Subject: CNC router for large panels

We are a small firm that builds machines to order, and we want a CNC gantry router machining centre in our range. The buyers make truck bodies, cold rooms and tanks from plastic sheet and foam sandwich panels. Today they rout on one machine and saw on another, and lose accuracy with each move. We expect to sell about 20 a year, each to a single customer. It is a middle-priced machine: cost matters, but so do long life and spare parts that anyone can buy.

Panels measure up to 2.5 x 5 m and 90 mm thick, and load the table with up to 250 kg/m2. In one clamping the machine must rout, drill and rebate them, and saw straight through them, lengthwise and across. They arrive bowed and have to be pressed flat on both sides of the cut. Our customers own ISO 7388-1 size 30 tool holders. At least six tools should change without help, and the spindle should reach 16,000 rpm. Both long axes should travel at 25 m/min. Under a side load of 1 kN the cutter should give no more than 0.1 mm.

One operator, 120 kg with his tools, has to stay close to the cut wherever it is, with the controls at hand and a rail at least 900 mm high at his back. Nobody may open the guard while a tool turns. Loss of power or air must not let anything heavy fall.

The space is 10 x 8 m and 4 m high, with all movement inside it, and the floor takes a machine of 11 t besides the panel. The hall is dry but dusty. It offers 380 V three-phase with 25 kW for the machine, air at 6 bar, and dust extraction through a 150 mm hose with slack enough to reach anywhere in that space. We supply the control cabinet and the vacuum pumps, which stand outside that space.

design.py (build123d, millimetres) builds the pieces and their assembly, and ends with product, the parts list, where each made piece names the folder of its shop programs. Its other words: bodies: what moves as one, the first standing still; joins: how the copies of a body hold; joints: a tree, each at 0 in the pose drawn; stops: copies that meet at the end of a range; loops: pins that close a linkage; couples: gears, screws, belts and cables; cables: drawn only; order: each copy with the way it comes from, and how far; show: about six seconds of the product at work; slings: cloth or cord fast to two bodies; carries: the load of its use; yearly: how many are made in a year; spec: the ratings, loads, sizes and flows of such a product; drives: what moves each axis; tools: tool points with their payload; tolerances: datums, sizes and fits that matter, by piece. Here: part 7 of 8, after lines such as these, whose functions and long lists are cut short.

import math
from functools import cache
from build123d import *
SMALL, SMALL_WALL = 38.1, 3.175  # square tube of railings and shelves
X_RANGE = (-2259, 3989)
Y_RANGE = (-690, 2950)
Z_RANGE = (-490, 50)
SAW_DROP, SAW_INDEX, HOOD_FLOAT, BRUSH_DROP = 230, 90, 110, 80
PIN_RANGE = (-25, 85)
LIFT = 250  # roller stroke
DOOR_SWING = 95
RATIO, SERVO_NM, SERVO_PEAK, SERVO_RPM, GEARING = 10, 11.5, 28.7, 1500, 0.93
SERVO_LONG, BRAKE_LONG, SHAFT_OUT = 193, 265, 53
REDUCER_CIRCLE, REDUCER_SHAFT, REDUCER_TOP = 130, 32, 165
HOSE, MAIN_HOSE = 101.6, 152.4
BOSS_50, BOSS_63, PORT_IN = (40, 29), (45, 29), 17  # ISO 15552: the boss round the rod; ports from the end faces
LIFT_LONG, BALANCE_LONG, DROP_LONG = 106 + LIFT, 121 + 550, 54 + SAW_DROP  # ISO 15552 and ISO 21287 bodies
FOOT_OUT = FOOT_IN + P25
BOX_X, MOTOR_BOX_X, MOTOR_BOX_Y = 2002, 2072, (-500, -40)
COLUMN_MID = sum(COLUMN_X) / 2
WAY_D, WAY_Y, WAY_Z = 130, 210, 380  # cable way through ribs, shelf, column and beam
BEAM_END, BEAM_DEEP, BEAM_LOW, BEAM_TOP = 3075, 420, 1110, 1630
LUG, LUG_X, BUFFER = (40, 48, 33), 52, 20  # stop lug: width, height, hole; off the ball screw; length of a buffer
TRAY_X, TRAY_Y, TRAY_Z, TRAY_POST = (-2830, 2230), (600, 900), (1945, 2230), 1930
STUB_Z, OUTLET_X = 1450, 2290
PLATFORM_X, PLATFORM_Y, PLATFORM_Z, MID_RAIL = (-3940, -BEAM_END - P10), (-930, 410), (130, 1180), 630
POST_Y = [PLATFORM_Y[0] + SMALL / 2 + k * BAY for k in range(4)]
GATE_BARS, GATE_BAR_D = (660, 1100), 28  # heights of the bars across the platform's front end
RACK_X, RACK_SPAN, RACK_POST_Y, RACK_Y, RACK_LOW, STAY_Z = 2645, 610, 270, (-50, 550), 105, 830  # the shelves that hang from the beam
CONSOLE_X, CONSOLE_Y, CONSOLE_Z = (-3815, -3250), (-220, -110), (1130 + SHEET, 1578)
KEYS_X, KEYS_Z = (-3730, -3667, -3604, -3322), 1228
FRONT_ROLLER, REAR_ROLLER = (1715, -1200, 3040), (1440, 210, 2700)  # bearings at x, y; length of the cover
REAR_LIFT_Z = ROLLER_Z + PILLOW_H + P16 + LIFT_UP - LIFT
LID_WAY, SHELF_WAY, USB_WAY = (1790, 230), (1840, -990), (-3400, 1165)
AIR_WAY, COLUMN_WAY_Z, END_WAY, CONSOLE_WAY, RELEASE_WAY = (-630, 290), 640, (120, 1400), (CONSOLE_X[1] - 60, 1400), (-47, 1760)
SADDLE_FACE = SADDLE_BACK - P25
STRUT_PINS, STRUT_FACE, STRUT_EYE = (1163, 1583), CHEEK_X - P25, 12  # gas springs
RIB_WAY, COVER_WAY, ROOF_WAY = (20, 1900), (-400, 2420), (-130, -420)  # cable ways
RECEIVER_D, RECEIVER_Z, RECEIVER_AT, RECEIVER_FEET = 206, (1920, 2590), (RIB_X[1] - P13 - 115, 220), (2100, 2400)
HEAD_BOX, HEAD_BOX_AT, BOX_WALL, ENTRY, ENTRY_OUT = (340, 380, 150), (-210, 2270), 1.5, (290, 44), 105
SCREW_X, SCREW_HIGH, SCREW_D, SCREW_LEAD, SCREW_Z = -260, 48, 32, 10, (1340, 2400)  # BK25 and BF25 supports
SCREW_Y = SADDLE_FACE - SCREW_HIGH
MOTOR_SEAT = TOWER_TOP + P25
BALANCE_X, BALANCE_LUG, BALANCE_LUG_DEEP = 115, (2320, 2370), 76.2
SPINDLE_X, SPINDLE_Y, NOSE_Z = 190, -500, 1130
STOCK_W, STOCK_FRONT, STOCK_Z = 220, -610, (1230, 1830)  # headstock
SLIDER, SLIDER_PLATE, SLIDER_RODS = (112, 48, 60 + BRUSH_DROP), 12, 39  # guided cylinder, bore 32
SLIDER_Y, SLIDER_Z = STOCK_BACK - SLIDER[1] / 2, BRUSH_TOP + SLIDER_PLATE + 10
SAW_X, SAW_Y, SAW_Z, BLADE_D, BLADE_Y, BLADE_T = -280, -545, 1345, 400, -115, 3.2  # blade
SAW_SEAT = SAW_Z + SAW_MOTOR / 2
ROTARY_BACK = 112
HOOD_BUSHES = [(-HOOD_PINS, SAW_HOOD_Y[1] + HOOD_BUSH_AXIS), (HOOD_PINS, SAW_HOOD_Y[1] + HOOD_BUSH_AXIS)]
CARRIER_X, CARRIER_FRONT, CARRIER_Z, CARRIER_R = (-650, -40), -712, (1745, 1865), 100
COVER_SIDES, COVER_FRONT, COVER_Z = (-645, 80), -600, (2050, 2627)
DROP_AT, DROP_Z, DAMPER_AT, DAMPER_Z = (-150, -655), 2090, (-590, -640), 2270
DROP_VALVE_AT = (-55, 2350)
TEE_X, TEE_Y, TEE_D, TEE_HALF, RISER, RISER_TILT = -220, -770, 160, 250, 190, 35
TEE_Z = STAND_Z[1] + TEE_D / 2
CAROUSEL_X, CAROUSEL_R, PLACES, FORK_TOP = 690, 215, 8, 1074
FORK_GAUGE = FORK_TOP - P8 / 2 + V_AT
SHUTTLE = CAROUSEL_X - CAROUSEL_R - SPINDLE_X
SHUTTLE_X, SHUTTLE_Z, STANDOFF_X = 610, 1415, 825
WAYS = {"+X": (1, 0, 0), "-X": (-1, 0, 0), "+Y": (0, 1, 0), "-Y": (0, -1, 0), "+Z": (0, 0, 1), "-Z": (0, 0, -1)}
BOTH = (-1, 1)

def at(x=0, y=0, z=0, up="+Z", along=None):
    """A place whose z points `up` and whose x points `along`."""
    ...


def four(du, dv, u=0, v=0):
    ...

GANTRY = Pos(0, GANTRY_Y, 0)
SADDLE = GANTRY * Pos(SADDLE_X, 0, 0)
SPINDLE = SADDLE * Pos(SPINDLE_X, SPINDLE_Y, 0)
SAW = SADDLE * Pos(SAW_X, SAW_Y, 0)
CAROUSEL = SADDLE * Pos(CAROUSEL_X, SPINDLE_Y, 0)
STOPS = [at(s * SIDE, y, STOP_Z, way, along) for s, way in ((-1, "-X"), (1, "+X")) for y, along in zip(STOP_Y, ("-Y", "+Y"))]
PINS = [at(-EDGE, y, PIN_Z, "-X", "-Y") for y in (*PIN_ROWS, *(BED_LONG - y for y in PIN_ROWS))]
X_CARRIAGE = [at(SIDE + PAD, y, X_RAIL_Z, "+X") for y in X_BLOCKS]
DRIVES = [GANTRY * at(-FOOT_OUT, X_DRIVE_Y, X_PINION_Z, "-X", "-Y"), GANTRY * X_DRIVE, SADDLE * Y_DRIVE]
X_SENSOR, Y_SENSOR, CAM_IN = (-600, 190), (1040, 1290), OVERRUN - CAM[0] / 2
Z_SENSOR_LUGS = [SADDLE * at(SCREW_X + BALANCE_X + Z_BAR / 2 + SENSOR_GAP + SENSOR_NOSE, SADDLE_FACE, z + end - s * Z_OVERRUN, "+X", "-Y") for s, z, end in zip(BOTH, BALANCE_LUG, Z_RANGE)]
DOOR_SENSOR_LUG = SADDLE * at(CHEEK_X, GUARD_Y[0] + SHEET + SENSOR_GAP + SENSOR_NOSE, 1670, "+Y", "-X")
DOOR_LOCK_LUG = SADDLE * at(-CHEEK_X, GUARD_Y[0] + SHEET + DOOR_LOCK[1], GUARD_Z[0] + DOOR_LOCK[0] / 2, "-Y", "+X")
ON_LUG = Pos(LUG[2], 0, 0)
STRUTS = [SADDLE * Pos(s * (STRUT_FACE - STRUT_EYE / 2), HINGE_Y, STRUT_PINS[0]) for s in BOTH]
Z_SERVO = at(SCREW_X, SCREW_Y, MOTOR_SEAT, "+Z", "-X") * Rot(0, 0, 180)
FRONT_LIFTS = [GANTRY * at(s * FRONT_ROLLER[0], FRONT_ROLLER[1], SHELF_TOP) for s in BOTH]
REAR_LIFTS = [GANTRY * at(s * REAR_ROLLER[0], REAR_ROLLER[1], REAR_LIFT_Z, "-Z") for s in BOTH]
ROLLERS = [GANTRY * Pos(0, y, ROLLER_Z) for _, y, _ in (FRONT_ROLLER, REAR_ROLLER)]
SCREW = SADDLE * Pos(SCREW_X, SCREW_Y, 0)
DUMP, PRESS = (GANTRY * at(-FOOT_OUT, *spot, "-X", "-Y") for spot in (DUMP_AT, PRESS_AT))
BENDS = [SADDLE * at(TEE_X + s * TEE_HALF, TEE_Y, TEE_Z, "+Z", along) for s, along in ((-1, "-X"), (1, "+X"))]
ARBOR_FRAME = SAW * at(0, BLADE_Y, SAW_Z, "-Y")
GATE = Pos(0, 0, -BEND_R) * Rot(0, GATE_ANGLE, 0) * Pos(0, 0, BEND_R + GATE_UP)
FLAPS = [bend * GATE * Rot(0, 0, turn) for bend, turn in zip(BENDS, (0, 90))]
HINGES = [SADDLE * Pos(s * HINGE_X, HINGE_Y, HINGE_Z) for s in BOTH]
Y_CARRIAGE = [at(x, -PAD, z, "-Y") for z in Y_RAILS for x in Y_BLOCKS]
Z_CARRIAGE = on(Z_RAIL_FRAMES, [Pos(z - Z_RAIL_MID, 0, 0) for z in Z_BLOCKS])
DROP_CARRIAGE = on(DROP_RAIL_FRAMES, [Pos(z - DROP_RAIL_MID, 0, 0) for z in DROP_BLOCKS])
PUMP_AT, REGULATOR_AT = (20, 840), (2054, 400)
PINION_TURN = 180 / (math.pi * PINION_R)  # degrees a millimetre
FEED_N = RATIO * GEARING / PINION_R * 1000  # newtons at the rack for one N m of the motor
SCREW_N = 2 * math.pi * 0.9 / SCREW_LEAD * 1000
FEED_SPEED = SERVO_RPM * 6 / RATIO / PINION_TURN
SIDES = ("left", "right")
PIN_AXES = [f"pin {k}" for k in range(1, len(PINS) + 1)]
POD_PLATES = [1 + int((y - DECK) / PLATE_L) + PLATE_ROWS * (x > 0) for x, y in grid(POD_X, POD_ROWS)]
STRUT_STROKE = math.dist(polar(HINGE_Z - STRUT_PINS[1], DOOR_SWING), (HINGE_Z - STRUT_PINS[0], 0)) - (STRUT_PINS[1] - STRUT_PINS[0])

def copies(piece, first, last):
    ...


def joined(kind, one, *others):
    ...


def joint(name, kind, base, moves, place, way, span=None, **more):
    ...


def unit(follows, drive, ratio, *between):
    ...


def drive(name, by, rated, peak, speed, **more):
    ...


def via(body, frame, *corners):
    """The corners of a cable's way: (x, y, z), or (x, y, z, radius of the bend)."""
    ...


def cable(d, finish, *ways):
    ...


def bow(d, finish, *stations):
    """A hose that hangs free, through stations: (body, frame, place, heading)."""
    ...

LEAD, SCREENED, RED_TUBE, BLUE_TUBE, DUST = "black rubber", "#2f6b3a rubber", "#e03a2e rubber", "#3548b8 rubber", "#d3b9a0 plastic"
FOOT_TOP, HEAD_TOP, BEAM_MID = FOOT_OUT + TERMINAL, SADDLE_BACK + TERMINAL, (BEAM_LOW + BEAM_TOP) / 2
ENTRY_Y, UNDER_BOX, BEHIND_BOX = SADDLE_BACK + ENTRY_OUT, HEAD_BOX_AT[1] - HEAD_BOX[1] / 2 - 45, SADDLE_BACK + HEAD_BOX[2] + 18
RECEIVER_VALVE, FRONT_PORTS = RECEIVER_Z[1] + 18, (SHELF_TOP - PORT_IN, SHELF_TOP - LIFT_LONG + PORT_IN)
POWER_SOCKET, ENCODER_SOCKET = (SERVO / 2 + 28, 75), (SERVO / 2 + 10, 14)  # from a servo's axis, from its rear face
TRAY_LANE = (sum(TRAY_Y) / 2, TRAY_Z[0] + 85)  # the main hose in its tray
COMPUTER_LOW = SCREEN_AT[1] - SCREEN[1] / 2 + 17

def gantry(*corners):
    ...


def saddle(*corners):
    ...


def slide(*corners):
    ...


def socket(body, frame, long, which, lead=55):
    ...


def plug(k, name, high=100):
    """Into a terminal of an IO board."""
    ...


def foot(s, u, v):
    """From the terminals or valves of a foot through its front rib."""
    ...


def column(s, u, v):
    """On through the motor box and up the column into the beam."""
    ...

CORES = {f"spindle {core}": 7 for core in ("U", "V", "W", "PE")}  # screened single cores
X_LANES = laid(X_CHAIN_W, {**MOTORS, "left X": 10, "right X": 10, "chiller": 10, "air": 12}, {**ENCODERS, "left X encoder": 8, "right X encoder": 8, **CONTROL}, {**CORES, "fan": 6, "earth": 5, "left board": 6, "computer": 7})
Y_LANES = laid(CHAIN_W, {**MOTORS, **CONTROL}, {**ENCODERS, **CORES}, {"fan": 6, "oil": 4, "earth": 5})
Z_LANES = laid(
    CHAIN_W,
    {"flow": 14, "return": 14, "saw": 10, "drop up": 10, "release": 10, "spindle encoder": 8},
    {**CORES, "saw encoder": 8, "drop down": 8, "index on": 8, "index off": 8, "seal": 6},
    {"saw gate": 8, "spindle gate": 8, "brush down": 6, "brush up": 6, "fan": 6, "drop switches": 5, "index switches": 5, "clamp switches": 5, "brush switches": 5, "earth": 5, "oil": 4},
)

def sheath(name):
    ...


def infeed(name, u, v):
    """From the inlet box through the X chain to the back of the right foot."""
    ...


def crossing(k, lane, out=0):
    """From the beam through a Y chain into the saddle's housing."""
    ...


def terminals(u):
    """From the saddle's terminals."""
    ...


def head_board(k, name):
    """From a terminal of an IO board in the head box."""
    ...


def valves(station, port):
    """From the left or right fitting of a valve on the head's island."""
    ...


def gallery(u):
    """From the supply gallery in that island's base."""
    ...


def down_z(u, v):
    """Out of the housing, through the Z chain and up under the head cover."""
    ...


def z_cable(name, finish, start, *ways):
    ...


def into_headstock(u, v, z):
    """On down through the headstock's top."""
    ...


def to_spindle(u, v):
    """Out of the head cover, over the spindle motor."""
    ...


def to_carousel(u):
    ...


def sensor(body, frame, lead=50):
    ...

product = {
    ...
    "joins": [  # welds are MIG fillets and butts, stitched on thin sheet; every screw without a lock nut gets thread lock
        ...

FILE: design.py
        *joined("press", "X rack-1", *copies("Dowel 5x35", 1, 8)),  # all dowel holes are reamed through both pieces once these are aligned
        *joined("press", "X rack-2", *copies("Dowel 5x35", 9, 16)),
        *joined("press", "Y rack-1", *copies("Dowel 5x35", 17, 19)),
        *[[f"Stop block-{k}", f"Dowel 12x45-{k}", "press"] for k in range(1, len(STOPS) + 1)],
        *joined("press", "Column cap-1", *copies("Dowel 12x45", 5, 6)),
        *joined("press", "Column cap-2", *copies("Dowel 12x45", 7, 8)),
        *joined("press", "Headstock back-1", *copies("Dowel 10x45", 1, 2)),
        *joined("press", "Post flange-1", *copies("Dowel 8x24", 1, 2)),
        *joined("press", "Drive flange-1", *copies("Dowel 10x24", 1, 2)),
        *[[f"Stop collar-{k}", f"Guide rod-{k}", "clamp"] for k in range(1, 9)],
        *joined("clamp", "Stop collar-9", "Hood shaft-1"),
        *joined("clamp", "Stop collar-10", "Hood shaft-2"),
        *joined("press", "Head box-1", "Cable entry-1"),
        *joined("glue", "Vacuum gauge-1", "Gauge dial-1"),
        *joined("clamp", "Reducer input-1", "Servo rotor-1"),
        *joined("press", "Reducer case-1", "Access plug-1"),
        *joined("clamp", "Reducer input-2", "Servo rotor-2"),
        *joined("press", "Reducer case-2", "Access plug-2"),
        *joined("clamp", "Reducer input-3", "Servo rotor-3"),
        *joined("press", "Reducer case-3", "Access plug-3"),
        *joined("press", "Box lid-1", "Grommet 16-1"),
        *joined("press", "Box lid-2", "Grommet 16-2"),
        *joined("press", "Left box cover-1", "Grommet 16-3"),
        *joined("press", "Foot shelf-1", "Grommet 30-1"),
        *joined("press", "Foot shelf-2", "Grommet 30-2"),
        *joined("press", "Column back-1", "Grommet 90 long-1"),
        *joined("press", "Column back-2", "Grommet 90 long-2"),
        *joined("snap", "X chain-1", *copies("Wide chain bracket", 1, 2)),
        *joined("weld", "Dust outlet-1", "Beam back-3"),
        *joined("press", "Shelf runner-1", "Tube cap-1"),
        *joined("press", "Shelf runner-2", "Tube cap-2"),
        *joined("press", "Shelf runner-3", "Tube cap-3"),
        *joined("press", "Shelf runner-4", "Tube cap-4"),
        *joined("press", "Rear lift plate-1", *copies("Guide bush", 1, 2)),
        *joined("press", "Rear lift plate-2", *copies("Guide bush", 3, 4)),
        *joined("press", "Chain plate-1", *copies("Grommet 90 long", 3, 4)),
        *joined("press", "Front lift plate-1", *copies("Guide bush", 5, 6)),
        *joined("press", "Front lift plate-2", *copies("Guide bush", 7, 8)),
        *joined("weld", "Front roller tube-1", *copies("Journal", 1, 2)),
        *joined("glue", "Front roller tube-1", "Front roller cover-1"),
        *joined("weld", "Rear roller tube-1", *copies("Journal", 3, 4)),
        *joined("glue", "Rear roller tube-1", "Rear roller cover-1"),
        *joined("press", "Saddle rib-1", "Grommet 110-1"),
        *joined("press", "Saddle rib-2", "Grommet 110-2"),
        *joined("glue", "Left bellows-1", "Bellows frame-1", "Bellows frame-3"),
        *joined("glue", "Right bellows-1", "Bellows frame-2", "Bellows frame-4"),
        *joined("snap", "Left Y chain-1", "Chain bracket-1", "Chain bracket-3"),
        *joined("snap", "Right Y chain-1", "Chain bracket-2", "Chain bracket-4"),
        *joined("press", "Rear cover-1", "Grommet 50-1"),
        *joined("press", "Z coupling-1", "Ball screw-1", "Z servo rotor-1"),  # keyed, and gripped by the hub's own clamp screw
        *joined("snap", "Z chain-1", *copies("Chain bracket", 5, 6)),
        *joined("glue", "Hood plate-1", "Brush-1"),
        *joined("press", "Spindle coupling-1", "Spindle shaft-1", "Spindle rotor-1"),  # keyed, and gripped by the hub's own clamp screw
        *joined("press", "Headstock cover-1", "Grommet 16-4"),
        *joined("weld", "Saw spigot-1", "Carrier skirt-1", "Spigot ring-1"),
        *joined("weld", "Hood back-1", "Hood rim-1", *copies("Hood post", 1, 4), "Hood stub-2"),
        *joined("weld", "Stand top-1", "Duct tee-1"),
        *joined("weld", "Duct tee-1", *copies("Reducing bend", 1, 2)),
        *joined("press", "Head cover-1", "Grommet 90-1"),
        *joined("press", "Head roof-1", "Grommet 50 long-1"),
        *joined("press", "Reducing bend-1", "Left hose-1"),  # pushed on, and held by its clip
        *joined("press", "Reducing bend-2", "Right hose-1"),  # pushed on, and held by its clip
        *joined("press", "Hose connector-1", "Right hose-1", "Stretch hose-1"),  # pushed on, and held by their clips
        *joined("press", "Hood spigot-1", "Stretch hose-1"),  # pushed on, and held by its clip
        *joined("press", "Saw spigot-1", "Left hose-1"),  # pushed on, and held by its clip
        *joined("clamp", "Hose clip-1", "Reducing bend-1", "Left hose-1"),
        *joined("clamp", "Hose clip-2", "Reducing bend-2", "Right hose-1"),
        *joined("clamp", "Hose clip-3", "Saw spigot-1", "Left hose-1"),
        *joined("clamp", "Hose clip-4", "Hood spigot-1", "Stretch hose-1"),
        *joined("clamp", "Hose clip-5", "Hose connector-1", "Right hose-1"),
        *joined("clamp", "Hose clip-6", "Hose connector-1", "Stretch hose-1"),
        *joined("snap", "Tool fork-4", "Spare tool-1"),
        *joined("press", "Guard side-1", *copies("Stud", 1, 4)),
        *joined("press", "Guard side-2", *copies("Stud", 5, 8)),
        *joined("press", "Guard door-1", *copies("Stud", 9, 20)),
        *joined("press", "Console shell-1", "Grommet 16-5", *copies("Clinch nut", 1, 4)),
        *joined("glue", "Panel computer-1", "Screen-1"),
        *joined("press", "Console back-1", "Grommet 50-2"),
        *joined("press", "Left beam end-1", "Grommet 50 long-2"),
        *joined("rests", "Keyboard-1", "Keyboard tray-1"),
        *joined("rests", "Mouse-1", "Keyboard tray-1"),
        *[[f"Vacuum pod-{k}", f"Table plate-{plate}", "rests"] for k, plate in enumerate(POD_PLATES, 1)],  # vacuum holds pods and panel down
        *joined("rests", "Pod valve-1", "Table plate-1"),
        *joined("rests", "Pod valve-2", "Table plate-1"),
        *joined("rests", "Pod valve-3", "Table plate-2"),
        *joined("rests", "Pod valve-4", "Table plate-3"),
        *joined("rests", "Pod valve-5", "Table plate-3"),
        *joined("rests", "Pod valve-6", "Table plate-6"),
        *joined("rests", "Pod valve-7", "Table plate-6"),
        *joined("rests", "Pod valve-8", "Table plate-7"),
        *joined("rests", "Pod valve-9", "Table plate-8"),
        *joined("rests", "Pod valve-10", "Table plate-8"),
        *joined("rests", "Pod valve-11", "Table plate-6"),
        *joined("press", "Table plate-1", "Port plug-1"),
        *joined("rests", "Panel-1", *copies("Vacuum pod", 1, 3), *copies("Vacuum pod", 6, 8)),
        *joined("weld", "Side foot-1", "Leg-1"),
        *joined("weld", "Side foot-2", "Leg-2"),
        *joined("weld", "Side foot-3", "Leg-3"),
        *joined("weld", "Side foot-4", "Leg-4"),
        *joined("weld", "Side foot-5", "Leg-5"),
        *joined("weld", "Side foot-6", "Leg-11"),
        *joined("weld", "Side foot-7", "Leg-12", "Trough tie-1"),
        *joined("weld", "Side foot-8", "Leg-13", "Trough tie-2"),
        *joined("weld", "Side foot-9", "Leg-14", "Trough tie-3"),
        *joined("weld", "Side foot-10", "Leg-15"),
        *joined("weld", "Centre foot-1", "Leg-6"),
        *joined("weld", "Centre foot-2", "Leg-7"),
        *joined("weld", "Centre foot-3", "Leg-8"),
        *joined("weld", "Centre foot-4", "Leg-9"),
        *joined("weld", "Centre foot-5", "Leg-10"),
        *joined("weld", "Leg-1", "Main tube-1"),
        *joined("weld", "Leg-2", "Main tube-1"),
        *joined("weld", "Leg-3", *copies("Main tube", 1, 2)),
        *joined("weld", "Leg-4", "Main tube-2"),
        *joined("weld", "Leg-5", "Main tube-2"),
        *joined("weld", "Leg-6", "Main tube-3"),
        *joined("weld", "Leg-7", "Main tube-3"),
        *joined("weld", "Leg-8", *copies("Main tube", 3, 4)),
        *joined("weld", "Leg-9", "Main tube-4"),
        *joined("weld", "Leg-10", "Main tube-4"),
        *joined("weld", "Leg-11", "Main tube-5"),
        *joined("weld", "Leg-12", "Main tube-5"),
        *joined("weld", "Leg-13", *copies("Main tube", 5, 6)),
        *joined("weld", "Leg-14", "Main tube-6"),
        *joined("weld", "Leg-15", "Main tube-6"),
        *joined("weld", "Main tube-1", "Main tube-2", *copies("Tie", 1, 3), "Left edge tube-1", *copies("Seam member", 1, 3), "Cross member-1", "Cross member-3", *copies("Cross member", 5, 6), "X pad-1", "Stop pad-1"),
        *joined("weld", "Main tube-2", *copies("Tie", 3, 5), "Left edge tube-2", *copies("Seam member", 4, 6), "Cross member-2", "Cross member-4", *copies("Cross member", 7, 9), "X pad-2", "Stop pad-2"),
        *joined("weld", "Main tube-3", "Main tube-4", *copies("Tie", 1, 3), *copies("Tie", 6, 8), *copies("Seam member", 1, 3), "Cross member-1", "Cross member-3", *copies("Cross member", 5, 6)),
        *joined("weld", "Main tube-4", *copies("Tie", 3, 5), *copies("Tie", 8, 10), *copies("Seam member", 4, 6), "Cross member-2", "Cross member-4", *copies("Cross member", 7, 9)),
        *joined("weld", "Main tube-5", "Main tube-6", *copies("Tie", 6, 8), "Right edge tube-1", *copies("Seam member", 1, 3), "Cross member-1", "Cross member-3", *copies("Cross member", 5, 6), "X pad-4", "Stop pad-3", "Limit cam-1"),
        *joined("weld", "Main tube-6", *copies("Tie", 8, 10), "Right edge tube-2", *copies("Seam member", 4, 6), "Cross member-2", "Cross member-4", *copies("Cross member", 7, 9), "X pad-3", "Stop pad-4", "Limit cam-2"),
        *joined("weld", "Left edge tube-1", "Left edge tube-2", *copies("Seam member", 1, 3), "Cross member-1", "Cross member-3", *copies("Cross member", 5, 6), "Cover rail-1"),
        *joined("weld", "Left edge tube-2", *copies("Seam member", 4, 6), "Cross member-2", "Cross member-4", *copies("Cross member", 7, 9), "Cover rail-2"),
        *joined("weld", "Right edge tube-1", "Right edge tube-2", *copies("Seam member", 1, 3), "Cross member-1", "Cross member-3", *copies("Cross member", 5, 6), "Cover rail-1"),
        *joined("weld", "Right edge tube-2", *copies("Seam member", 4, 6), "Cross member-2", "Cross member-4", *copies("Cross member", 7, 9), "Cover rail-2"),
        *joined("weld", "Cross member-1", "Cover rail-1"),
        *joined("weld", "Cross member-2", "Cover rail-2"),
        *joined("weld", "X pad-1", "X pad-2"),
        *joined("weld", "X pad-3", "X pad-4"),
        *[[f"X pad-{k}", f"X ledge-{k}", "weld"] for k in range(1, 5)],
        *joined("weld", "Trough tie-1", "Chain trough-1"),
        *joined("weld", "Trough tie-2", "Chain trough-1"),
        *joined("weld", "Trough tie-3", "Chain trough-1"),
        *joined("weld", "Gauge cover-1", "Front cover-1"),
        *joined("weld", "Right rear cover-1", "Left rear cover-1"),
        *joined("weld", "Foot plate-1", "Jack block-1", *copies("Buffer lug", 1, 2), "Front rib-1", "Motor rib-1", "Motor rib-3", "Foot gusset-1", "Foot shelf-1"),
        *joined("weld", "Front rib-1", "Foot shelf-1"),
        *joined("weld", "Motor rib-1", "Foot shelf-1"),
        *joined("weld", "Motor rib-3", "Foot shelf-1"),
        *joined("weld", "Foot gusset-1", "Foot shelf-1"),
        *joined("weld", "Foot shelf-1", "Column side-1", "Pump side-1", "Column front-1", "Column back-1", "Platform arm-1"),
        *joined("weld", "Column side-1", "Column front-1", "Column back-1", "Column cap-1", *copies("Inner gusset", 1, 2)),
        *joined("weld", "Pump side-1", "Column front-1", "Column back-1", "Column cap-1", *copies("Outer gusset", 1, 2)),
        *joined("weld", "Column back-1", "Column cap-1"),
        *joined("weld", "Column cap-1", *copies("Inner gusset", 1, 2), *copies("Outer gusset", 1, 2)),
        *joined("weld", "Platform arm-1", "Arm flange-1"),
        *joined("weld", "Foot plate-2", "Jack block-2", *copies("Buffer lug", 3, 4), "Front rib-2", "Motor rib-2", "Motor rib-4", "Foot gusset-2", "Foot shelf-2", "Chain arm-1"),
        *joined("weld", "Front rib-2", "Foot shelf-2"),
        *joined("weld", "Motor rib-2", "Foot shelf-2"),
        *joined("weld", "Motor rib-4", "Foot shelf-2"),
        *joined("weld", "Foot gusset-2", "Foot shelf-2"),
        *joined("weld", "Foot shelf-2", *copies("Column side", 2, 3), "Column front-2", "Column back-2"),
        *joined("weld", "Column side-2", "Column front-2", "Column back-2", "Column cap-2", *copies("Inner gusset", 3, 4)),
        *joined("weld", "Column side-3", "Column front-2", "Column back-2", "Column cap-2", *copies("Outer gusset", 3, 4)),
        *joined("weld", "Column back-2", "Column cap-2"),
        *joined("weld", "Column cap-2", *copies("Inner gusset", 3, 4), *copies("Outer gusset", 3, 4)),
        *joined("weld", "Beam plate-1", *copies("Beam foot plate", 1, 2), "Beam wall-2", "Beam back-2"),
        *joined("weld", "Beam foot plate-1", *copies("Diaphragm", 2, 5), "Beam wall-1", "Beam back-1", "Left beam end-1", "Beam pad-1", *copies("Lift cheek", 1, 2), *copies("Shelf post", 1, 2)),
        *joined("weld", "Beam foot plate-2", *copies("Diaphragm", 7, 10), "Beam wall-3", "Beam back-3", "Right beam end-1", "Beam pad-2", *copies("Lift cheek", 3, 4), *copies("Shelf post", 3, 4)),
        *joined("weld", "Diaphragm-1", "Beam wall-2", "Beam back-2"),
        *joined("weld", "Diaphragm-2", *copies("Beam wall", 1, 2), *copies("Beam back", 1, 2)),
        *joined("weld", "Diaphragm-3", "Beam wall-1", "Beam back-1"),
        *joined("weld", "Diaphragm-4", "Beam wall-1", "Beam back-1"),
        *joined("weld", "Diaphragm-5", "Beam wall-1", "Beam back-1"),
        *joined("weld", "Diaphragm-6", "Beam wall-2", "Beam back-2"),
        *joined("weld", "Diaphragm-7", *copies("Beam wall", 2, 3), *copies("Beam back", 2, 3)),
        *joined("weld", "Diaphragm-8", "Beam wall-3", "Beam back-3"),
        *joined("weld", "Diaphragm-9", "Beam wall-3", "Beam back-3"),
        *joined("weld", "Diaphragm-10", "Beam wall-3", "Beam back-3"),
        *joined("weld", "Beam wall-1", "Beam plate-2", "Beam wall-2", "Left beam end-1", "Beam pad-1", *copies("Y rail pad", 1, 2), "Y rack pad-1", "Stop lug-1", "Stop lug-3"),
        *joined("weld", "Beam wall-2", "Limit cam-3", "Beam wall-3", "Chain plate-1", *copies("Y rail pad", 1, 2), "Y rack pad-1"),
        *joined("weld", "Beam wall-3", "Limit cam-4", "Beam plate-3", "Right beam end-1", "Beam pad-2", *copies("Y rail pad", 1, 2), "Stop lug-2", "Stop lug-4"),
        *joined("weld", "Beam back-1", "Beam plate-2", "Beam back-2", "Left beam end-1", "Beam pad-1", "Tray stub-1"),
        *joined("weld", "Beam back-2", "Beam back-3", "Chain plate-1"),
        *joined("weld", "Beam back-3", "Beam plate-3", "Right beam end-1", "Beam pad-2", "Tray stub-2", "Dust outlet-1"),
        *joined("weld", "Chain plate-1", *copies("Beam plate", 2, 3)),
        *joined("weld", "Beam plate-2", "Left beam end-1"),
        *joined("weld", "Beam plate-3", "Right beam end-1"),
        *joined("weld", "Tray stub-1", "Tray post-1"),
        *joined("weld", "Tray stub-2", "Tray post-2"),
        *joined("weld", "Tray post-1", "Tray seat-1"),
        *joined("weld", "Tray post-2", "Tray seat-2"),
        *joined("weld", "Shelf post-1", "Shelf runner-1", "Chiller stay-1"),
        *joined("weld", "Shelf post-2", "Shelf runner-2", "Chiller stay-2"),
        *joined("weld", "Shelf post-3", "Shelf runner-3"),
        *joined("weld", "Shelf post-4", "Shelf runner-4"),
        *joined("weld", "Shelf runner-1", *copies("Shelf bar", 1, 2)),
        *joined("weld", "Shelf runner-2", *copies("Shelf bar", 1, 2)),
        *joined("weld", "Shelf runner-3", *copies("Shelf bar", 3, 4)),
        *joined("weld", "Shelf runner-4", *copies("Shelf bar", 3, 4)),
        *joined("weld", "Shelf bar-1", "Shelf plate-1"),
        *joined("weld", "Shelf bar-2", "Shelf plate-1"),
        *joined("weld", "Shelf bar-3", "Shelf plate-2"),
        *joined("weld", "Shelf bar-4", "Shelf plate-2"),
        *joined("weld", "Left tray floor-1", "Right tray floor-1", *copies("Tray side", 1, 2)),
        *joined("weld", "Right tray floor-1", *copies("Tray side", 3, 4)),
        *joined("weld", "Tray side-1", "Tray side-3"),
        *joined("weld", "Tray side-2", "Tray side-4"),
        *joined("weld", "Long rail-1", *copies("Cross rail", 1, 4), *copies("Railing post", 1, 4), "Platform screen-1"),
        *joined("weld", "Long rail-2", *copies("Cross rail", 1, 4), "Arm post-1", *copies("Hung post", 1, 2)),
        *joined("weld", "Cross rail-1", "Platform floor-1"),
        *joined("weld", "Cross rail-2", "Platform floor-1"),
        *joined("weld", "Cross rail-3", "Platform floor-1"),
        *joined("weld", "Cross rail-4", "Platform floor-1"),
        *joined("weld", "Railing post-1", "Long rail-3", "Bay rail-1", "Platform screen-1", "Bar catch-1"),
        *joined("weld", "Railing post-2", "Long rail-3", *copies("Bay rail", 1, 2), "Platform screen-1"),
        *joined("weld", "Railing post-3", "Long rail-3", *copies("Bay rail", 2, 3), "Platform screen-1"),
        *joined("weld", "Railing post-4", "Long rail-3", "Cross rail-5", "Bay rail-3", "Platform screen-1"),
        *joined("weld", "Arm post-1", "Inner rail-1"),
        *joined("weld", "Hung post-1", "Inner rail-1"),
        *joined("weld", "Hung post-2", *copies("Cross rail", 5, 6)),
        *joined("weld", "Bay rail-1", "Platform screen-1"),
        *joined("weld", "Bay rail-2", "Platform screen-1"),
        *joined("weld", "Bay rail-3", "Platform screen-1"),
        *joined("weld", "Long rail-3", "Cross rail-6", "Platform screen-1"),
        *joined("weld", "Saddle-1", "Jack block-3", *copies("Stop lug", 5, 10), *copies("Saddle cheek", 1, 2), "Chain bridge-1", "Motor seat-1", *copies("Saddle rib", 1, 2), *copies("Z rail bar", 1, 2), "Shuttle post-1"),
        *joined("weld", "Chain bridge-1", *copies("Saddle rib", 1, 2)),
        *joined("weld", "Motor seat-1", *copies("Saddle rib", 1, 2)),
        *joined("weld", "Shuttle post-1", "Shuttle seat-1"),
        *joined("weld", "Headstock back-1", "Headstock floor-1", *copies("Headstock side", 1, 2), "Headstock top-1"),
        *joined("weld", "Headstock floor-1", *copies("Headstock side", 1, 2)),
        *joined("weld", "Headstock side-1", "Headstock top-1"),
        *joined("weld", "Headstock side-2", "Headstock top-1"),
        *joined("weld", "Hood plate-1", "Hood spigot-1"),
        *joined("weld", "Carrier back-1", "Carrier floor-1", *copies("Carrier gusset", 1, 2)),
        *joined("weld", "Carrier floor-1", *copies("Carrier gusset", 1, 2), "Carrier skirt-1", "Saw spigot-1"),
        *joined("weld", "Carrier skirt-1", "Carrier bridge-1", "Saw spigot-1"),
        *joined("weld", "Spigot neck-1", "Spigot ring-1", "Hood stub-1"),
        *joined("weld", "Saw seat-1", "Saw post-1"),
        *joined("weld", "Saw post-1", "Post flange-1"),
        *joined("weld", "Head cover-1", "Head roof-1", "Drop shelf-1", "Damper lug-1"),
        *joined("weld", "Cover rib-1", "Head cover-1", "Head roof-1", "Cover bar-1"),
        *joined("weld", "Cover rib-2", "Head cover-1", "Head roof-1", "Cover bar-1"),
        *joined("weld", "Cover bar-1", "Head cover-1"),
        *joined("weld", "Head roof-1", *copies("Stand side", 1, 2), "Stand bar-1"),
        *joined("weld", "Stand side-1", *copies("Stand bar", 1, 2), "Stand top-1"),
        *joined("weld", "Stand side-2", *copies("Stand bar", 1, 2), "Stand top-1"),
        *joined("weld", "Guard rail-1", *copies("Guard side", 1, 2), *copies("Guard stay", 1, 2)),
        *joined("weld", "Guard side-1", "Stop lug-12", "Guard stay-1", "Strut boss-1"),
        *joined("weld", "Guard side-2", "Stop lug-11", "Guard stay-2", "Strut boss-2"),
        *joined("weld", "Guard door-1", *copies("Door lug", 1, 2)),
        *joined("weld", "Console upright-1", "Console lug-1", "Console arm-1"),
        *joined("weld", "Console arm-1", "Console knuckle-1"),
        *joined("weld", "Console knuckle-1", "Knuckle spacer-1", "Knuckle end-1", "Console post-1"),
        *joined("weld", "Keyboard tray-1", "Console shell-1", *copies("Console side", 1, 2)),
        *joined("weld", "Console shell-1", *copies("Console side", 1, 2), "Console plate-1"),
    ],
    "joints": [  # slides run from stop to stop; the controller keeps X, Y and Z inside their limit switches
        joint("X", "slide", "bed", "gantry", GANTRY * X_CARRIAGE[1], "+Y", X_RANGE),
        joint("Y", "slide", "gantry", "saddle", SADDLE * Y_CARRIAGE[1], "+X", Y_RANGE),
        joint("Z", "slide", "saddle", "slide", SADDLE * Z_CARRIAGE[0], "+Z", Z_RANGE),
        joint("spindle", "hinge", "slide", "spindle", SPINDLE * Pos(0, 0, STOCK_Z[0]), "+Z"),
        joint("brush hood", "slide", "slide", "brush hood", SPINDLE * Pos(0, SLIDER_Y, SLIDER_Z), "-Z", (0, BRUSH_DROP)),  # up for each tool change
        joint("saw drop", "slide", "slide", "carrier", SADDLE * DROP_CARRIAGE[0], "-Z", (0, SAW_DROP)),
        joint("saw index", "hinge", "carrier", "swivel", SAW * Pos(0, 0, CARRIER_Z[0]), "+Z", (0, SAW_INDEX)),
        joint("saw blade", "hinge", "swivel", "blade", ARBOR_FRAME, "-Y"),
        joint("hood float", "slide", "swivel", "saw hood", SAW * Pos(*HOOD_BUSHES[0], SAW_SEAT), "+Z", (0, HOOD_FLOAT), holds_by="load"),
        joint("shuttle", "slide", "saddle", "shuttle", SADDLE * Pos(SHUTTLE_X, SPINDLE_Y, SHUTTLE_Z), "-X", (0, SHUTTLE), after={"Z": FORK_GAUGE - NOSE_Z}),  # while it is out, the controller keeps Z at this height or above
        joint("carousel", "hinge", "shuttle", "carousel", CAROUSEL * Pos(0, 0, FORK_TOP), "+Z"),
        *[{**joint(name, "hinge", "slide", name, flap, "+Z", (0, 90)), "axis": tuple(flap.z_axis.direction)} for name, flap in zip(("saw gate", "spindle gate"), FLAPS)],
        *[joint(name, "slide", "bed", name, pin * Pos(0, 0, 32), "+Z", PIN_RANGE) for name, pin in zip(PIN_AXES, PINS)],
        joint("front lift", "slide", "gantry", "front lift", FRONT_LIFTS[0], "-Z", (0, LIFT)),
        joint("rear lift", "slide", "gantry", "rear lift", REAR_LIFTS[0], "-Z", (0, LIFT)),
        joint("front roller", "hinge", "front lift", "front roller", ROLLERS[0], "+X"),
        joint("rear roller", "hinge", "rear lift", "rear roller", ROLLERS[1], "+X"),
        joint("door", "hinge", "saddle", "door", HINGES[0], "-X", (0, DOOR_SWING), holds_by=["Hinge leaf-1", "Door leaf-1"]),  # the gas springs carry its weight, the hinges the rest
        *[joint(f"{side} spring eye", "hinge", "saddle", f"{side} spring rod", strut, "+X") for side, strut in zip(SIDES, STRUTS)],
        *[joint(f"{side} spring", "slide", f"{side} spring rod", f"{side} spring tube", strut, "+Z", (0, STRUT_STROKE)) for side, strut in zip(SIDES, STRUTS)],
        joint("left pinion", "hinge", "gantry", "left pinion", DRIVES[0], "+X"),
        joint("right pinion", "hinge", "gantry", "right pinion", DRIVES[1], "+X"),
        joint("Y pinion", "hinge", "saddle", "Y pinion", DRIVES[2], "-Y"),
        joint("left rotor", "hinge", "gantry", "left rotor", DRIVES[0], "+X"),
        joint("right rotor", "hinge", "gantry", "right rotor", DRIVES[1], "+X"),
        joint("Y rotor", "hinge", "saddle", "Y rotor", DRIVES[2], "-Y"),
        joint("screw", "hinge", "saddle", "screw", SCREW * Pos(0, 0, SCREW_Z[1]), "-Z"),
    ],
    "loops": [{"between": [f"{side} spring tube", "door"], "at": tuple((strut * Pos(0, 0, STRUT_PINS[1] - STRUT_PINS[0])).position), "axis": WAYS["+X"]} for side, strut in zip(SIDES, STRUTS)],
    "stops": [
        {"joint": "X", "at": X_RANGE[0], "between": ["X buffer-1", "Stop block-1"]},
        {"joint": "X", "at": X_RANGE[1], "between": ["X buffer-2", "Stop block-2"]},
        {"joint": "Y", "at": Y_RANGE[0], "between": ["Guide block 35-7", "Buffer-1"]},
        {"joint": "Y", "at": Y_RANGE[1], "between": ["Guide block 35-9", "Buffer-2"]},
        {"joint": "Z", "at": Z_RANGE[0], "between": ["Nut housing-1", "Buffer-5"]},
        {"joint": "Z", "at": Z_RANGE[1], "between": ["Nut housing-1", "Buffer-6"]},
        {"joint": "hood float", "at": 0, "between": ["Hood bush-1", "Saw seat-1"]},
        {"joint": "hood float", "at": HOOD_FLOAT, "between": ["Hood bush-1", "Stop collar-9"]},
        {"joint": "door", "at": 0, "between": ["Guard door-1", "Guard side-1"]},
        {"joint": "door", "at": DOOR_SWING, "between": ["Door leaf-1", "Hinge leaf-1"]},  # the gas springs are fully out here too
    ],

    "couples": [
        unit("left pinion", "X", PINION_TURN, "Pinion-1", "X rack-1"),
        unit("right pinion", "X", PINION_TURN, "Pinion-2", "X rack-2"),
        unit("Y pinion", "Y", PINION_TURN, "Pinion-3", "Y rack-1"),
        unit("left rotor", "left pinion", RATIO, "Reducer input-1", "Reducer output-1"),
        unit("right rotor", "right pinion", RATIO, "Reducer input-2", "Reducer output-2"),
        unit("Y rotor", "Y pinion", RATIO, "Reducer input-3", "Reducer output-3"),
        unit("screw", "Z", 360 / SCREW_LEAD, "Ball screw-1", "Ball nut-1"),
    ],
    "drives": [
        *[drive("X", [f"Servo case-{k}", f"Servo rotor-{k}"], SERVO_NM * FEED_N, SERVO_PEAK * FEED_N, FEED_SPEED) for k in (1, 2)],  # one in each foot; they run in step
        drive("Y", ["Servo case-3", "Servo rotor-3"], SERVO_NM * FEED_N, SERVO_PEAK * FEED_N, FEED_SPEED),
        drive("Z", ["Z servo case-1", "Z servo rotor-1"], SERVO_NM * SCREW_N, SERVO_PEAK * SCREW_N, SERVO_RPM * SCREW_LEAD / 60, brake=True),
        drive("spindle", ["Spindle motor-1", "Spindle rotor-1"], 9.5, 14, 18000 * 6),
        drive("brush hood", ["Brush cylinder-1", "Brush rods-1"], 360, 480, 200),
        drive("saw drop", ["Drop cylinder-1", "Drop rod-1"], 2700, 3000, 150),
        drive("saw index", ["Rotary case-1", "Rotary table-1"], 50, 50, 60),
        drive("saw blade", ["Saw motor-1", "Saw rotor-1"], 17.5, 35, 3000 * 6),
        drive("shuttle", ["Shuttle body-1", "Shuttle rods-1"], 630, 750, 300),
        drive("carousel", ["Indexer-1", "Indexer flange-1"], 30, 75, 120),
        drive("saw gate", ["Gate cylinder-1", "Gate flap-1"], 1.5, 1.5, 180),
        drive("spindle gate", ["Gate cylinder-2", "Gate flap-2"], 1.5, 1.5, 180),
        *[drive(name, [f"Stop pin-{k}", f"Pin rod-{k}"], 1000, 1170, 200) for k, name in enumerate(PIN_AXES, 1)],
        drive("front lift", ["Lift cylinder-3", "Lift rod-3"], 1980, 2350, 150),  # each lift's figures count the cylinders at both its ends
        drive("rear lift", ["Lift cylinder-1", "Lift rod-1"], 1980, 2350, 150),
    ],
    "tools": [{"on": "Slot cutter-1", "at": tuple((SPINDLE * Pos(0, 0, NOSE_Z - 114)).position), "payload_kg": 5}],
    "slings": [  # bellows fold, the hoses stretch and the chains roll; none of them ends a travel
        ["Left bellows-1", "gantry", "saddle"], ["Right bellows-1", "gantry", "saddle"], ["Left hose-1", "slide", "carrier"], ["Stretch hose-1", "slide", "brush hood"],
        ["X chain-1", "bed", "gantry"], ["Left Y chain-1", "gantry", "saddle"], ["Right Y chain-1", "gantry", "saddle"], ["Z chain-1", "saddle", "slide"],
    ],
    # Supply, through the inlet box, from the cabinet, which is left out. It holds the main switch, the lockable air cock, a breaker for each drive, the 24 V fuses and the safety relay.
    #   380 V, 3 phases, 63 A: servo drives of 1.8 kW (5 A, 14 A peak) for both X motors, Y and Z; inverters for spindle (20 A, 30 A peak) and saw (12 A); chiller (4 A).
    #   230 V, 3 A: the carousel's drive and the spindle motor's fan. Each motor has its own screened chain cable, 1.5 mm2, and its encoder cable; the spindle has
    #     four single cores of 6 mm2, on 41 A terminals. No power cable in a chain is over 10 thick, so none bends tighter than 7.5 diameters.
    #   24 V, 10 A, always on: Z brake (1 A, from its drive), computer (2.5 A), switches, door lock.
    #   24 V, 6 A, switched by the safety relay: the three IO boards' outputs (2 A each: valve coils, oil pump), the cabinet's valves for the pins.
    #   Left board: outputs front lift, rear lift, oil pump; inputs the four lift cylinders' switches.
    #   First head board: outputs saw drop, saw index, both gates on one valve's twin fitting; inputs saw up and down, index at 0 and 90.
    #   Second head board: outputs shuttle, tool release, brush hood; inputs shuttle in and out, brush hood up and down. The clamp switches go to the spindle's inverter.
    #   Signals to the cabinet, a core each: the bus cable (18) has the head boards' lines, clamp switches and door lock, the safety cable (18) the stop circuit and limit switches;
    #     the left board's 7 lines and the computer's Ethernet have cables of their own.
    #   Earth: bed, gantry, saddle and slide each have a lug of their own on bare metal, so no fault current crosses a guide.
    #   Air, 6 bar, through the regulator and the dump valve to both valve islands; the rollers are lifted at 6 bar and pressed at 2, by their own regulator.
    #     The balancers breathe into the receiver (3 l swept, 20 l held), behind its non-return valve; it and the spindle's air seal draw on the head island's gallery.
    #     The front buttons switch the cabinet's valves for the pins and the vacuum zones.
    #   Cables are tied to the chain brackets and to tie mounts beside each grommet and hand hole; ties and the chains' dividers are left off
    #   Limit switches go to the drives' inputs. Emergency stop, with the platform gate's switch in series, and door switch open the safety relay in two channels: the drives brake, torque goes off, the Z brake closes,
    #     the switched 24 V goes off and the dump valve vents every air axis; its pressure switch must confirm that before a restart. Pilot check valves keep saw, brush hood and
    #     rollers from falling, springs keep the tool clamped, and the table's vacuum stays on. The door lock lets go only once spindle and saw stand still.
    "cables": [
        # through the X chain to the right foot's terminals, and from there through the left Y chain to the saddle's
        *[cable(d, sheath(name), infeed(name, 0.8 * u, v - 26), foot(1, 0.8 * u, v - 26)[::-1]) for name, (d, u, v) in X_LANES.items() if name != "air"],
        *[cable(d, sheath(name), foot(1, u, v + 6), column(1, u, v + 6), crossing(0, u, v), terminals(2 * u)[::-1]) for name, (d, u, v) in Y_LANES.items() if name != "oil"],
        # air to the regulator, and from the left island to the saddle's
        cable(12, BLUE_TUBE, infeed("air", 0, -52), column(1, 0, -52), column(-1, 0, -52)[::-1], gantry((-COLUMN_MID, -440, WAY_Z - 52), (-REGULATOR_AT[0], -440, REGULATOR_AT[1]), (-REGULATOR_AT[0], MOTOR_BOX_Y[0], REGULATOR_AT[1]))),
        cable(12, BLUE_TUBE, foot(-1, 44, 10), column(-1, 44, 10), crossing(1, 0), saddle((-350, 290, 1915)), gallery(50)[::-1]),
        # X motors, their encoders and the limit switch
        *[cable(d, finish, foot(1, u, 38), gantry((COLUMN_MID + u, -420, WAY_Z + 38)), socket("gantry", DRIVES[1] * Pos(0, 0, REDUCER_TOP), SERVO_LONG, which, 70)) for d, finish, u, which in ((10, LEAD, -10, POWER_SOCKET), (8, SCREENED, 10, ENCODER_SOCKET))],
        *[cable(d, finish, foot(1, u, 36), column(1, u, 36), column(-1, u, 36)[::-1], gantry((-COLUMN_MID - u, -120, WAY_Z + 36)), socket("gantry", DRIVES[0] * Pos(0, 0, REDUCER_TOP), SERVO_LONG, which, 70)) for d, finish, u, which in ((10, LEAD, -26, POWER_SOCKET), (8, SCREENED, 26, ENCODER_SOCKET))],
        cable(5, LEAD, gantry((FOOT_OUT + 13, *X_SENSOR), (FOOT_TOP + 50, *X_SENSOR), (FOOT_TOP + 50, -850, 225), (FOOT_TOP, -850, 225))),
        # left foot: board, valves, regulator, oil pump, chiller
        *[cable(6, finish, foot(1, u, v), column(1, u, v), column(-1, u, v)[::-1], gantry((-COLUMN_MID - u, -760, WAY_Z + v)), plug(0, name)) for finish, name, u, v in ((LEAD, "supply", -20, -36), (SCREENED, "commands", -28, -30), (SCREENED, "signals", -13, -44))],
        cable(6, LEAD, plug(0, "coils")[::-1], gantry((-FOOT_OUT - 100, -880, 262), (-FOOT_TOP, -880, 262))),
        cable(5, LEAD, plug(0, "switches")[::-1], gantry((8 - SHELF_WAY[0], SHELF_WAY[1], 340), (8 - SHELF_WAY[0], SHELF_WAY[1], 515), (-1820, -1100, 515), (-1780, FRONT_ROLLER[1], 400), (-FRONT_ROLLER[0] - 28, FRONT_ROLLER[1], 400))),
        cable(5, LEAD, plug(0, "switches", 110)[::-1], gantry((-COLUMN_MID, -760, WAY_Z - 28)), column(-1, 0, -28), column(1, 0, -28)[::-1], gantry((COLUMN_MID, -900, WAY_Z - 28), (SHELF_WAY[0] - 8, SHELF_WAY[1], 400), (SHELF_WAY[0] - 8, SHELF_WAY[1], 515), (1820, -1100, 515), (1780, FRONT_ROLLER[1], 400), (FRONT_ROLLER[0] + 28, FRONT_ROLLER[1], 400))),
        *[cable(5, LEAD, plug(0, "switches", 120)[::-1], gantry((-COLUMN_MID - u, -760, WAY_Z + 28)), column(-1, u, 28), gantry((x - 80, WAY_Y + 28, BEAM_MID + 70 + u), (x - 80, WAY_Y, REAR_LIFT_Z + 290), (x - 28, WAY_Y, REAR_LIFT_Z + 290))) for x, u in ((-REAR_ROLLER[0], -3), (REAR_ROLLER[0], 3))],
        cable(10, BLUE_TUBE, gantry((-REGULATOR_AT[0], -553, REGULATOR_AT[1] - 60), (-REGULATOR_AT[0], -553, AIR_WAY[1]), (-REGULATOR_AT[0], *AIR_WAY), (-1930, *AIR_WAY)), via("gantry", DUMP, (-70, 0, 150), (-70, 0, 40), (-35, 0, 40))),
        cable(10, BLUE_TUBE, via("gantry", DUMP, (35, 0, 40), (120, 0, 40)), gantry((-1800, -780, 235), (-1800, -840, 235), (-FOOT_TOP, -840, 235))),
        cable(8, BLUE_TUBE, via("gantry", DUMP, (0, 25, 24), (0, 60, 24)), via("gantry", PRESS, (0, -20, 24))),
        cable(8, BLUE_TUBE, via("gantry", PRESS, (20, 0, 24), (90, 0, 24)), gantry((-1790, -780, 300), (-1790, -850, 275), (-FOOT_TOP, -850, 275))),
        cable(8, LEAD, foot(1, 50, -22), column(1, 50, -22), column(-1, 50, -22)[::-1], gantry((-COLUMN_MID - 50, -582, WAY_Z - 22)), via("gantry", DUMP, (-18, 0, 160), (-18, 0, 104))),  # the dump valve's two coils and its pressure switch
        cable(6, LEAD, plug(0, "pump", 130)[::-1], gantry((-1820, -760, 400), (-1820, 230, 400), (-1820, 230, 660), (-1820, 470, 660), (-2040, 470, 660), (-2040, 200, 840), (-2040, PUMP_AT[0] + 72, 835))),
        cable(16, LEAD, foot(1, -44, -22), column(1, -44, -22), gantry((-1825, 188, 1400), (-1825, 188, 625), (-1825, 560, 625), (-2130, 560, 600), (-2330, -180, 65, 500), (-2760, -190, 45, 330), (-2837, -120, 485), (-2837, -22, 485))),
        # coolant, there and back
        *[cable(14, LEAD, gantry((172 - RACK_X, -22, z), (172 - RACK_X, -110, z), (-2340 - u, -140, 180 - 2 * u, 90), (-2110, 520 + u, 640), (u - COLUMN_MID - 5, 520 + u, 640), (u - COLUMN_MID - 5, 250, 640), (u - COLUMN_MID - 5, 250, BEAM_MID + 70)), crossing(1, 2 * u, 10), down_z(*Z_LANES[name][1:]), into_headstock(u, 0, 1600), via("slide", SPINDLE, (u, 58, 1600))) for name, z, u in (("flow", 885, -10), ("return", 835, 10))],
        # roller lifts
        cable(10, RED_TUBE, gantry((-FOOT_TOP, -950, 270), (-1840, -950, 270), (-1840, -990, 400), (-1840, -990, 530), (-1840, -1100, 530), (-1965, -1130, 520, 95), (-1965, -1160, 310, 95), (-1800, -1200, 310, 80), (-1800, -1200, FRONT_PORTS[0]), (-1755, -1200, FRONT_PORTS[0]))),
        cable(8, LEAD, gantry((-FOOT_TOP, -960, 230), (-1790, -960, 230), (-1790, -1100, 230), (-1870, -1150, 250, 40), (-1870, -1200, FRONT_PORTS[1], 40), (-1755, -1200, FRONT_PORTS[1]))),
        *[cable(8, finish, foot(-1, u, -20), column(-1, u, -20), column(1, u, -20)[::-1], gantry((COLUMN_MID + u, -900, WAY_Z - 20), *way, (1630, -1130, z), (1630, -1200, z), (1675, -1200, z))) for finish, u, z, way in ((RED_TUBE, -30, FRONT_PORTS[0], ((1840, -990, 400), (1840, -990, 530), (1630, -1050, 540))), (LEAD, 30, FRONT_PORTS[1], ((1790, -960, 230), (1790, -1100, 230))))],
        *[cable(8, RED_TUBE, foot(-1, u, 20), column(-1, u, 20), gantry((x - 100, 255, BEAM_MID + 70 + u), *way, (x - 100, WAY_Y, z), (x - 40, WAY_Y, z))) for x in (-REAR_ROLLER[0], REAR_ROLLER[0]) for u, z, way in ((-12, REAR_LIFT_Z + LIFT_LONG - PORT_IN, ()), (12, REAR_LIFT_Z + PORT_IN, ((x - 42, 255, 1200), (x - 42, 255, 1080), (x - 70, 290, 930, 60), (x - 190, 250, 930, 60), (x - 190, WAY_Y, 1043, 40))))],
        # console and emergency stop
        *[cable(d, SCREENED, foot(1, u, 0), column(1, u, 0), gantry((-2700, WAY_Y, 1400 + v), (-2950, 120, 1400 + v), (CONSOLE_X[1] - 60, 120, 1400 + v), (CONSOLE_X[1] - 60, -135, 1400 + v), *end)) for d, u, v, end in ((12, 52, 6, ((CONSOLE_X[1] - 60, -160, 1406),)), (6, -54, -8, ((CONSOLE_X[1] - 60, -135, KEYS_Z), (KEYS_X[2], -135, KEYS_Z), (KEYS_X[2], -185, KEYS_Z))))],
        *[cable(5, LEAD, gantry((x, CONSOLE_Y[0] + 35, KEYS_Z), (x, CONSOLE_Y[0] + 54, KEYS_Z), (x, CONSOLE_Y[0] + 54, COMPUTER_LOW))) for x in (*KEYS_X[:2], KEYS_X[3])],
        *[cable(4, LEAD, gantry(*way, (USB_WAY[0] + u, -245, USB_WAY[1]), (USB_WAY[0] + u, -185, USB_WAY[1]), (USB_WAY[0] + u, -185, COMPUTER_LOW))) for u, way in ((-2.5, ((-3530, -253, 1147), (-3530, -236, 1147), (-3480, -236, 1270, 35))), (2.5, ((-3305, -269, 1145), (-3305, -245, 1145))))],  # keyboard, mouse
        # platform gate's switch: along the inner rail and up into the console, to the emergency stop
        cable(5, LEAD, gantry((PLATFORM_X[1] - SMALL - 25, POST_Y[0] + 17, GATE_BARS[1]), (PLATFORM_X[1] - SMALL - 25, -850, GATE_BARS[1]), (-3127, -850, 690), (-3127, 10, 690), (-3127, 10, 1400), (-3298, 10, 1400), (-3298, -135, 1400), (-3298, -135, 1236), (-3598, -135, 1236), (-3598, -185, 1236))),
        # saddle: Y and Z motors with encoders and brake, limit and door switches, board, balancers, carousel
        *[cable(d, finish, terminals(u), saddle((-480, 50, RIB_WAY[1] + 20), (-900 + u, 50, RIB_WAY[1] + 20), (-900 + u, -200, 1750)), socket("saddle", DRIVES[2] * Pos(0, 0, REDUCER_TOP), SERVO_LONG, which, 150)) for d, finish, u, which in ((10, LEAD, -60, POWER_SOCKET), (8, SCREENED, -40, ENCODER_SOCKET))],
        *[cable(d, finish, terminals(u), saddle((SCREW_X + u, BEHIND_BOX, 2520), (SCREW_X + u, 30, 2600)), socket("saddle", SADDLE * Z_SERVO * Pos(u, 0, 0), BRAKE_LONG, which, 30 - SCREW_Y - which[0])) for d, finish, u, which in ((10, LEAD, -7, POWER_SOCKET), (8, SCREENED, 7, ENCODER_SOCKET))],
        *[cable(5, LEAD, terminals(u), saddle((u + 20, BEHIND_BOX, UNDER_BOX), (u + 20, 60, lug.position.Z), (u + 20, SADDLE_FACE - LUG[2], lug.position.Z)), sensor("saddle", lug * ON_LUG)[1:]) for u, lug in zip((10, 25), Z_SENSOR_LUGS)],
        cable(5, LEAD, terminals(66), to_carousel(-20)[:2], saddle((Y_SENSOR[0], -150, 1750)), sensor("saddle", SADDLE * at(Y_SENSOR[0], SADDLE_FACE, Y_SENSOR[1], "-Y"))),
        cable(5, LEAD, terminals(-66), to_carousel(-28)[:2], saddle((1060, -200, 1750)), sensor("saddle", DOOR_SENSOR_LUG * ON_LUG, 700)),
        cable(5, LEAD, terminals(-52), saddle((-480, 35, RIB_WAY[1] - 20), (-900, 35, RIB_WAY[1] - 20), (-1060, -200, 1750)), via("saddle", DOOR_LOCK_LUG * ON_LUG, (0, 0, -700), (0, 0, -12))),
        *[cable(6, finish, terminals(u + 21 * k)[:2], plug(k, name, ENTRY_OUT - BOX_WALL)) for k in (1, 2) for finish, name, u in ((LEAD, "supply", 4), (SCREENED, "commands", 11), (SCREENED, "signals", 18))],
        *[cable(6, LEAD, head_board(k, "coils")[:-1], saddle((-340, ENTRY_Y, z), (-340, HEAD_TOP, z))) for k, z in ((1, 1980), (2, 1968))],
        z_cable("drop switches", LEAD, head_board(1, "switches"), slide((-240, -560, 2200), (-240, -560, 1990), (-240, -700, 1990), (-240, DROP_AT[1], 2160), (DROP_AT[0] - 43.5, DROP_AT[1], 2160))),
        z_cable("index switches", LEAD, head_board(1, "switches"), slide((SAW_X + 25, -385, 2200)), via("carrier", SADDLE, (SAW_X + 25, -385, 1830), (SAW_X + 25, SAW_Y + ROTARY_BACK, 1830))),
        z_cable("brush switches", LEAD, head_board(2, "switches"), into_headstock(0, 23, 1450), via("slide", SPINDLE, (0, SLIDER_Y, 1420), (0, SLIDER_Y, SLIDER_Z + SLIDER[2]))),
        z_cable("clamp switches", LEAD, terminals(-35), into_headstock(-12, -18, 1660), via("slide", SPINDLE, (-12, 57, 1660))),
        cable(5, LEAD, head_board(2, "switches"), to_carousel(-12), saddle((830, SPINDLE_Y, 1600), (830, SPINDLE_Y, SHUTTLE_Z + 75))),
        cable(12, BLUE_TUBE, gallery(0), saddle((-400, 220, 1915), (-150, 220, RECEIVER_VALVE), (RECEIVER_AT[0] - 30, 220, RECEIVER_VALVE))),
        *[cable(12, BLUE_TUBE, saddle((RECEIVER_AT[0] + s * 15, RECEIVER_AT[1] - 15, RECEIVER_VALVE), (RECEIVER_AT[0] + s * 15, 80, RECEIVER_VALVE), (SCREW_X + s * 215, 20, 2640), (SCREW_X + s * 215, SCREW_Y, MOTOR_SEAT + PORT_IN), (SCREW_X + s * (BALANCE_X + 46), SCREW_Y, MOTOR_SEAT + PORT_IN))) for s in BOTH],
        cable(12, LEAD, terminals(60), to_carousel(0), saddle((900, -330, 1250)), via("shuttle", CAROUSEL, (0, 150, 1250), (0, 50, 1250))),
        *[cable(8, finish, valves("shuttle", s), to_carousel(u), saddle((x, SPINDLE_Y, 1600), (x, SPINDLE_Y, SHUTTLE_Z + 75))) for finish, s, u, x in ((RED_TUBE, -1, 20, 1000), (BLUE_TUBE, 1, 32, 660))],
        # slide: spindle and saw with their encoders, air
        *[z_cable(name, LEAD, terminals(8 * k - 30), to_spindle(8 * k - 22, 10), slide((SPINDLE_X + x, SPINDLE_Y + y, 2430), (SPINDLE_X + x, SPINDLE_Y + y, 2310))) for k, (name, (x, y)) in enumerate(zip(CORES, four(8, 8, 146, -20)))],
        z_cable("spindle encoder", SCREENED, terminals(-15), to_spindle(14, 10), slide((SPINDLE_X + 170, SPINDLE_Y - 20, 2440), (SPINDLE_X + 170, SPINDLE_Y - 20, 2310))),
        z_cable("fan", LEAD, terminals(-45), to_spindle(24, 10), slide((SPINDLE_X + 160, SPINDLE_Y - 6, 2440), (SPINDLE_X + 160, SPINDLE_Y - 6, 2310))),
        z_cable("saw", LEAD, terminals(20), slide((-400, -500, 2200)), via("carrier", SADDLE, (-400, -520, 1930), (-330, -800, 1930, 120), (-300, -800, 1700), (-380, -600, 1690)), via("swivel", SAW, (-20, 212, 1640), (-20, 212, SAW_SEAT + 45))),
        z_cable("saw encoder", SCREENED, terminals(32), slide((SAW_X, -360, 2200)), via("carrier", SADDLE, (SAW_X, -350, 1720)), via("swivel", SAW, (80, 280, 1600), (20, 212, 1550), (20, 212, SAW_SEAT + 45))),
        z_cable("drop up", RED_TUBE, valves("drop", 1), slide((-260, -560, 2200), (-260, -560, 1990), (-260, -700, 1990), (-260, DROP_AT[1], DROP_Z + PORT_IN), (DROP_AT[0] - 55, DROP_AT[1], DROP_Z + PORT_IN))),
        z_cable("drop down", BLUE_TUBE, valves("drop", -1), to_spindle(0, 24), slide((SPINDLE_X - 60, -640, 2300, 90), (40, COVER_FRONT - 40, DROP_VALVE_AT[1] + 22, 120), (DROP_VALVE_AT[0] + 34, COVER_FRONT - 40, DROP_VALVE_AT[1] + 22))),
        cable(8, BLUE_TUBE, slide((DROP_VALVE_AT[0] - 16, COVER_FRONT - 40, DROP_Z + DROP_LONG - PORT_IN), (DROP_AT[0] + 47.5, COVER_FRONT - 40, DROP_Z + DROP_LONG - PORT_IN))),
        z_cable("release", RED_TUBE, valves("release", -1), slide((-290, -560, 2200), (-290, -560, 2000), (-290, -760, 2000), (-290, -780, 1830, 110), (-30, -760, 1960, 110), (SPINDLE_X - 130, -700, 1800)), via("slide", SPINDLE, (RELEASE_WAY[0], -145, RELEASE_WAY[1]), (RELEASE_WAY[0], -10, RELEASE_WAY[1]), (RELEASE_WAY[0], -10, 1680))),
        z_cable("seal", BLUE_TUBE, gallery(25), into_headstock(0, -16, 1640), via("slide", SPINDLE, (0, 58, 1640))),
        *[z_cable(name, BLUE_TUBE, valves("brush", s), into_headstock(s * 12, 18, 1450), via("slide", SPINDLE, (s * 12, SLIDER_Y, 1420), (s * 12, SLIDER_Y, SLIDER_Z + SLIDER[2]))) for s, name in zip(BOTH, ("brush down", "brush up"))],
        *[z_cable(name, finish, valves("index", s), slide((SAW_X + u, -385, 2200)), via("carrier", SADDLE, (SAW_X + u, -385, 1810), (SAW_X + u, SAW_Y + ROTARY_BACK, 1810))) for name, finish, s, u in (("index on", RED_TUBE, -1, -54), ("index off", BLUE_TUBE, 1, 54))],
        *[z_cable(name, RED_TUBE, valves("gates", s), slide((ROOF_WAY[0] + s * 8, ROOF_WAY[1], 2300), (ROOF_WAY[0] + s * 8, ROOF_WAY[1], 2800, 150), (TEE_X + s * 170, -470, 3040), (TEE_X + s * 170, -700, 3170)), via("slide", bend * GATE, (-90, 0, 17), (-46, 0, 17))) for s, name, bend in zip(BOTH, ("saw gate", "spindle gate"), BENDS)],
        # dust hoses: from the tee past the balancers' right side and along the tray to the outlet, and from the saw's hood
        bow(
            MAIN_HOSE, DUST, ("slide", SADDLE * Pos(TEE_X, TEE_Y, TEE_Z) * Rot(-RISER_TILT, 0, 0), (0, 0, RISER), WAYS["+Z"]), ("saddle", SADDLE, (120, 100, 3150), (0.2, 1, -0.3)),
            ("saddle", SADDLE, (200, TRAY_LANE[0], 2450), WAYS["-Z"]), ("saddle", SADDLE, (620, *TRAY_LANE), WAYS["+X"]), ("gantry", GANTRY, (TRAY_X[1] - 25, *TRAY_LANE), WAYS["+X"]),
            ("gantry", GANTRY, (OUTLET_X + 80, 620, 1900), (-0.1, -0.6, -0.8)), ("gantry", GANTRY, (OUTLET_X, BEAM_DEEP + MAIN_HOSE / 2, 1500), WAYS["-Z"]),
        ),
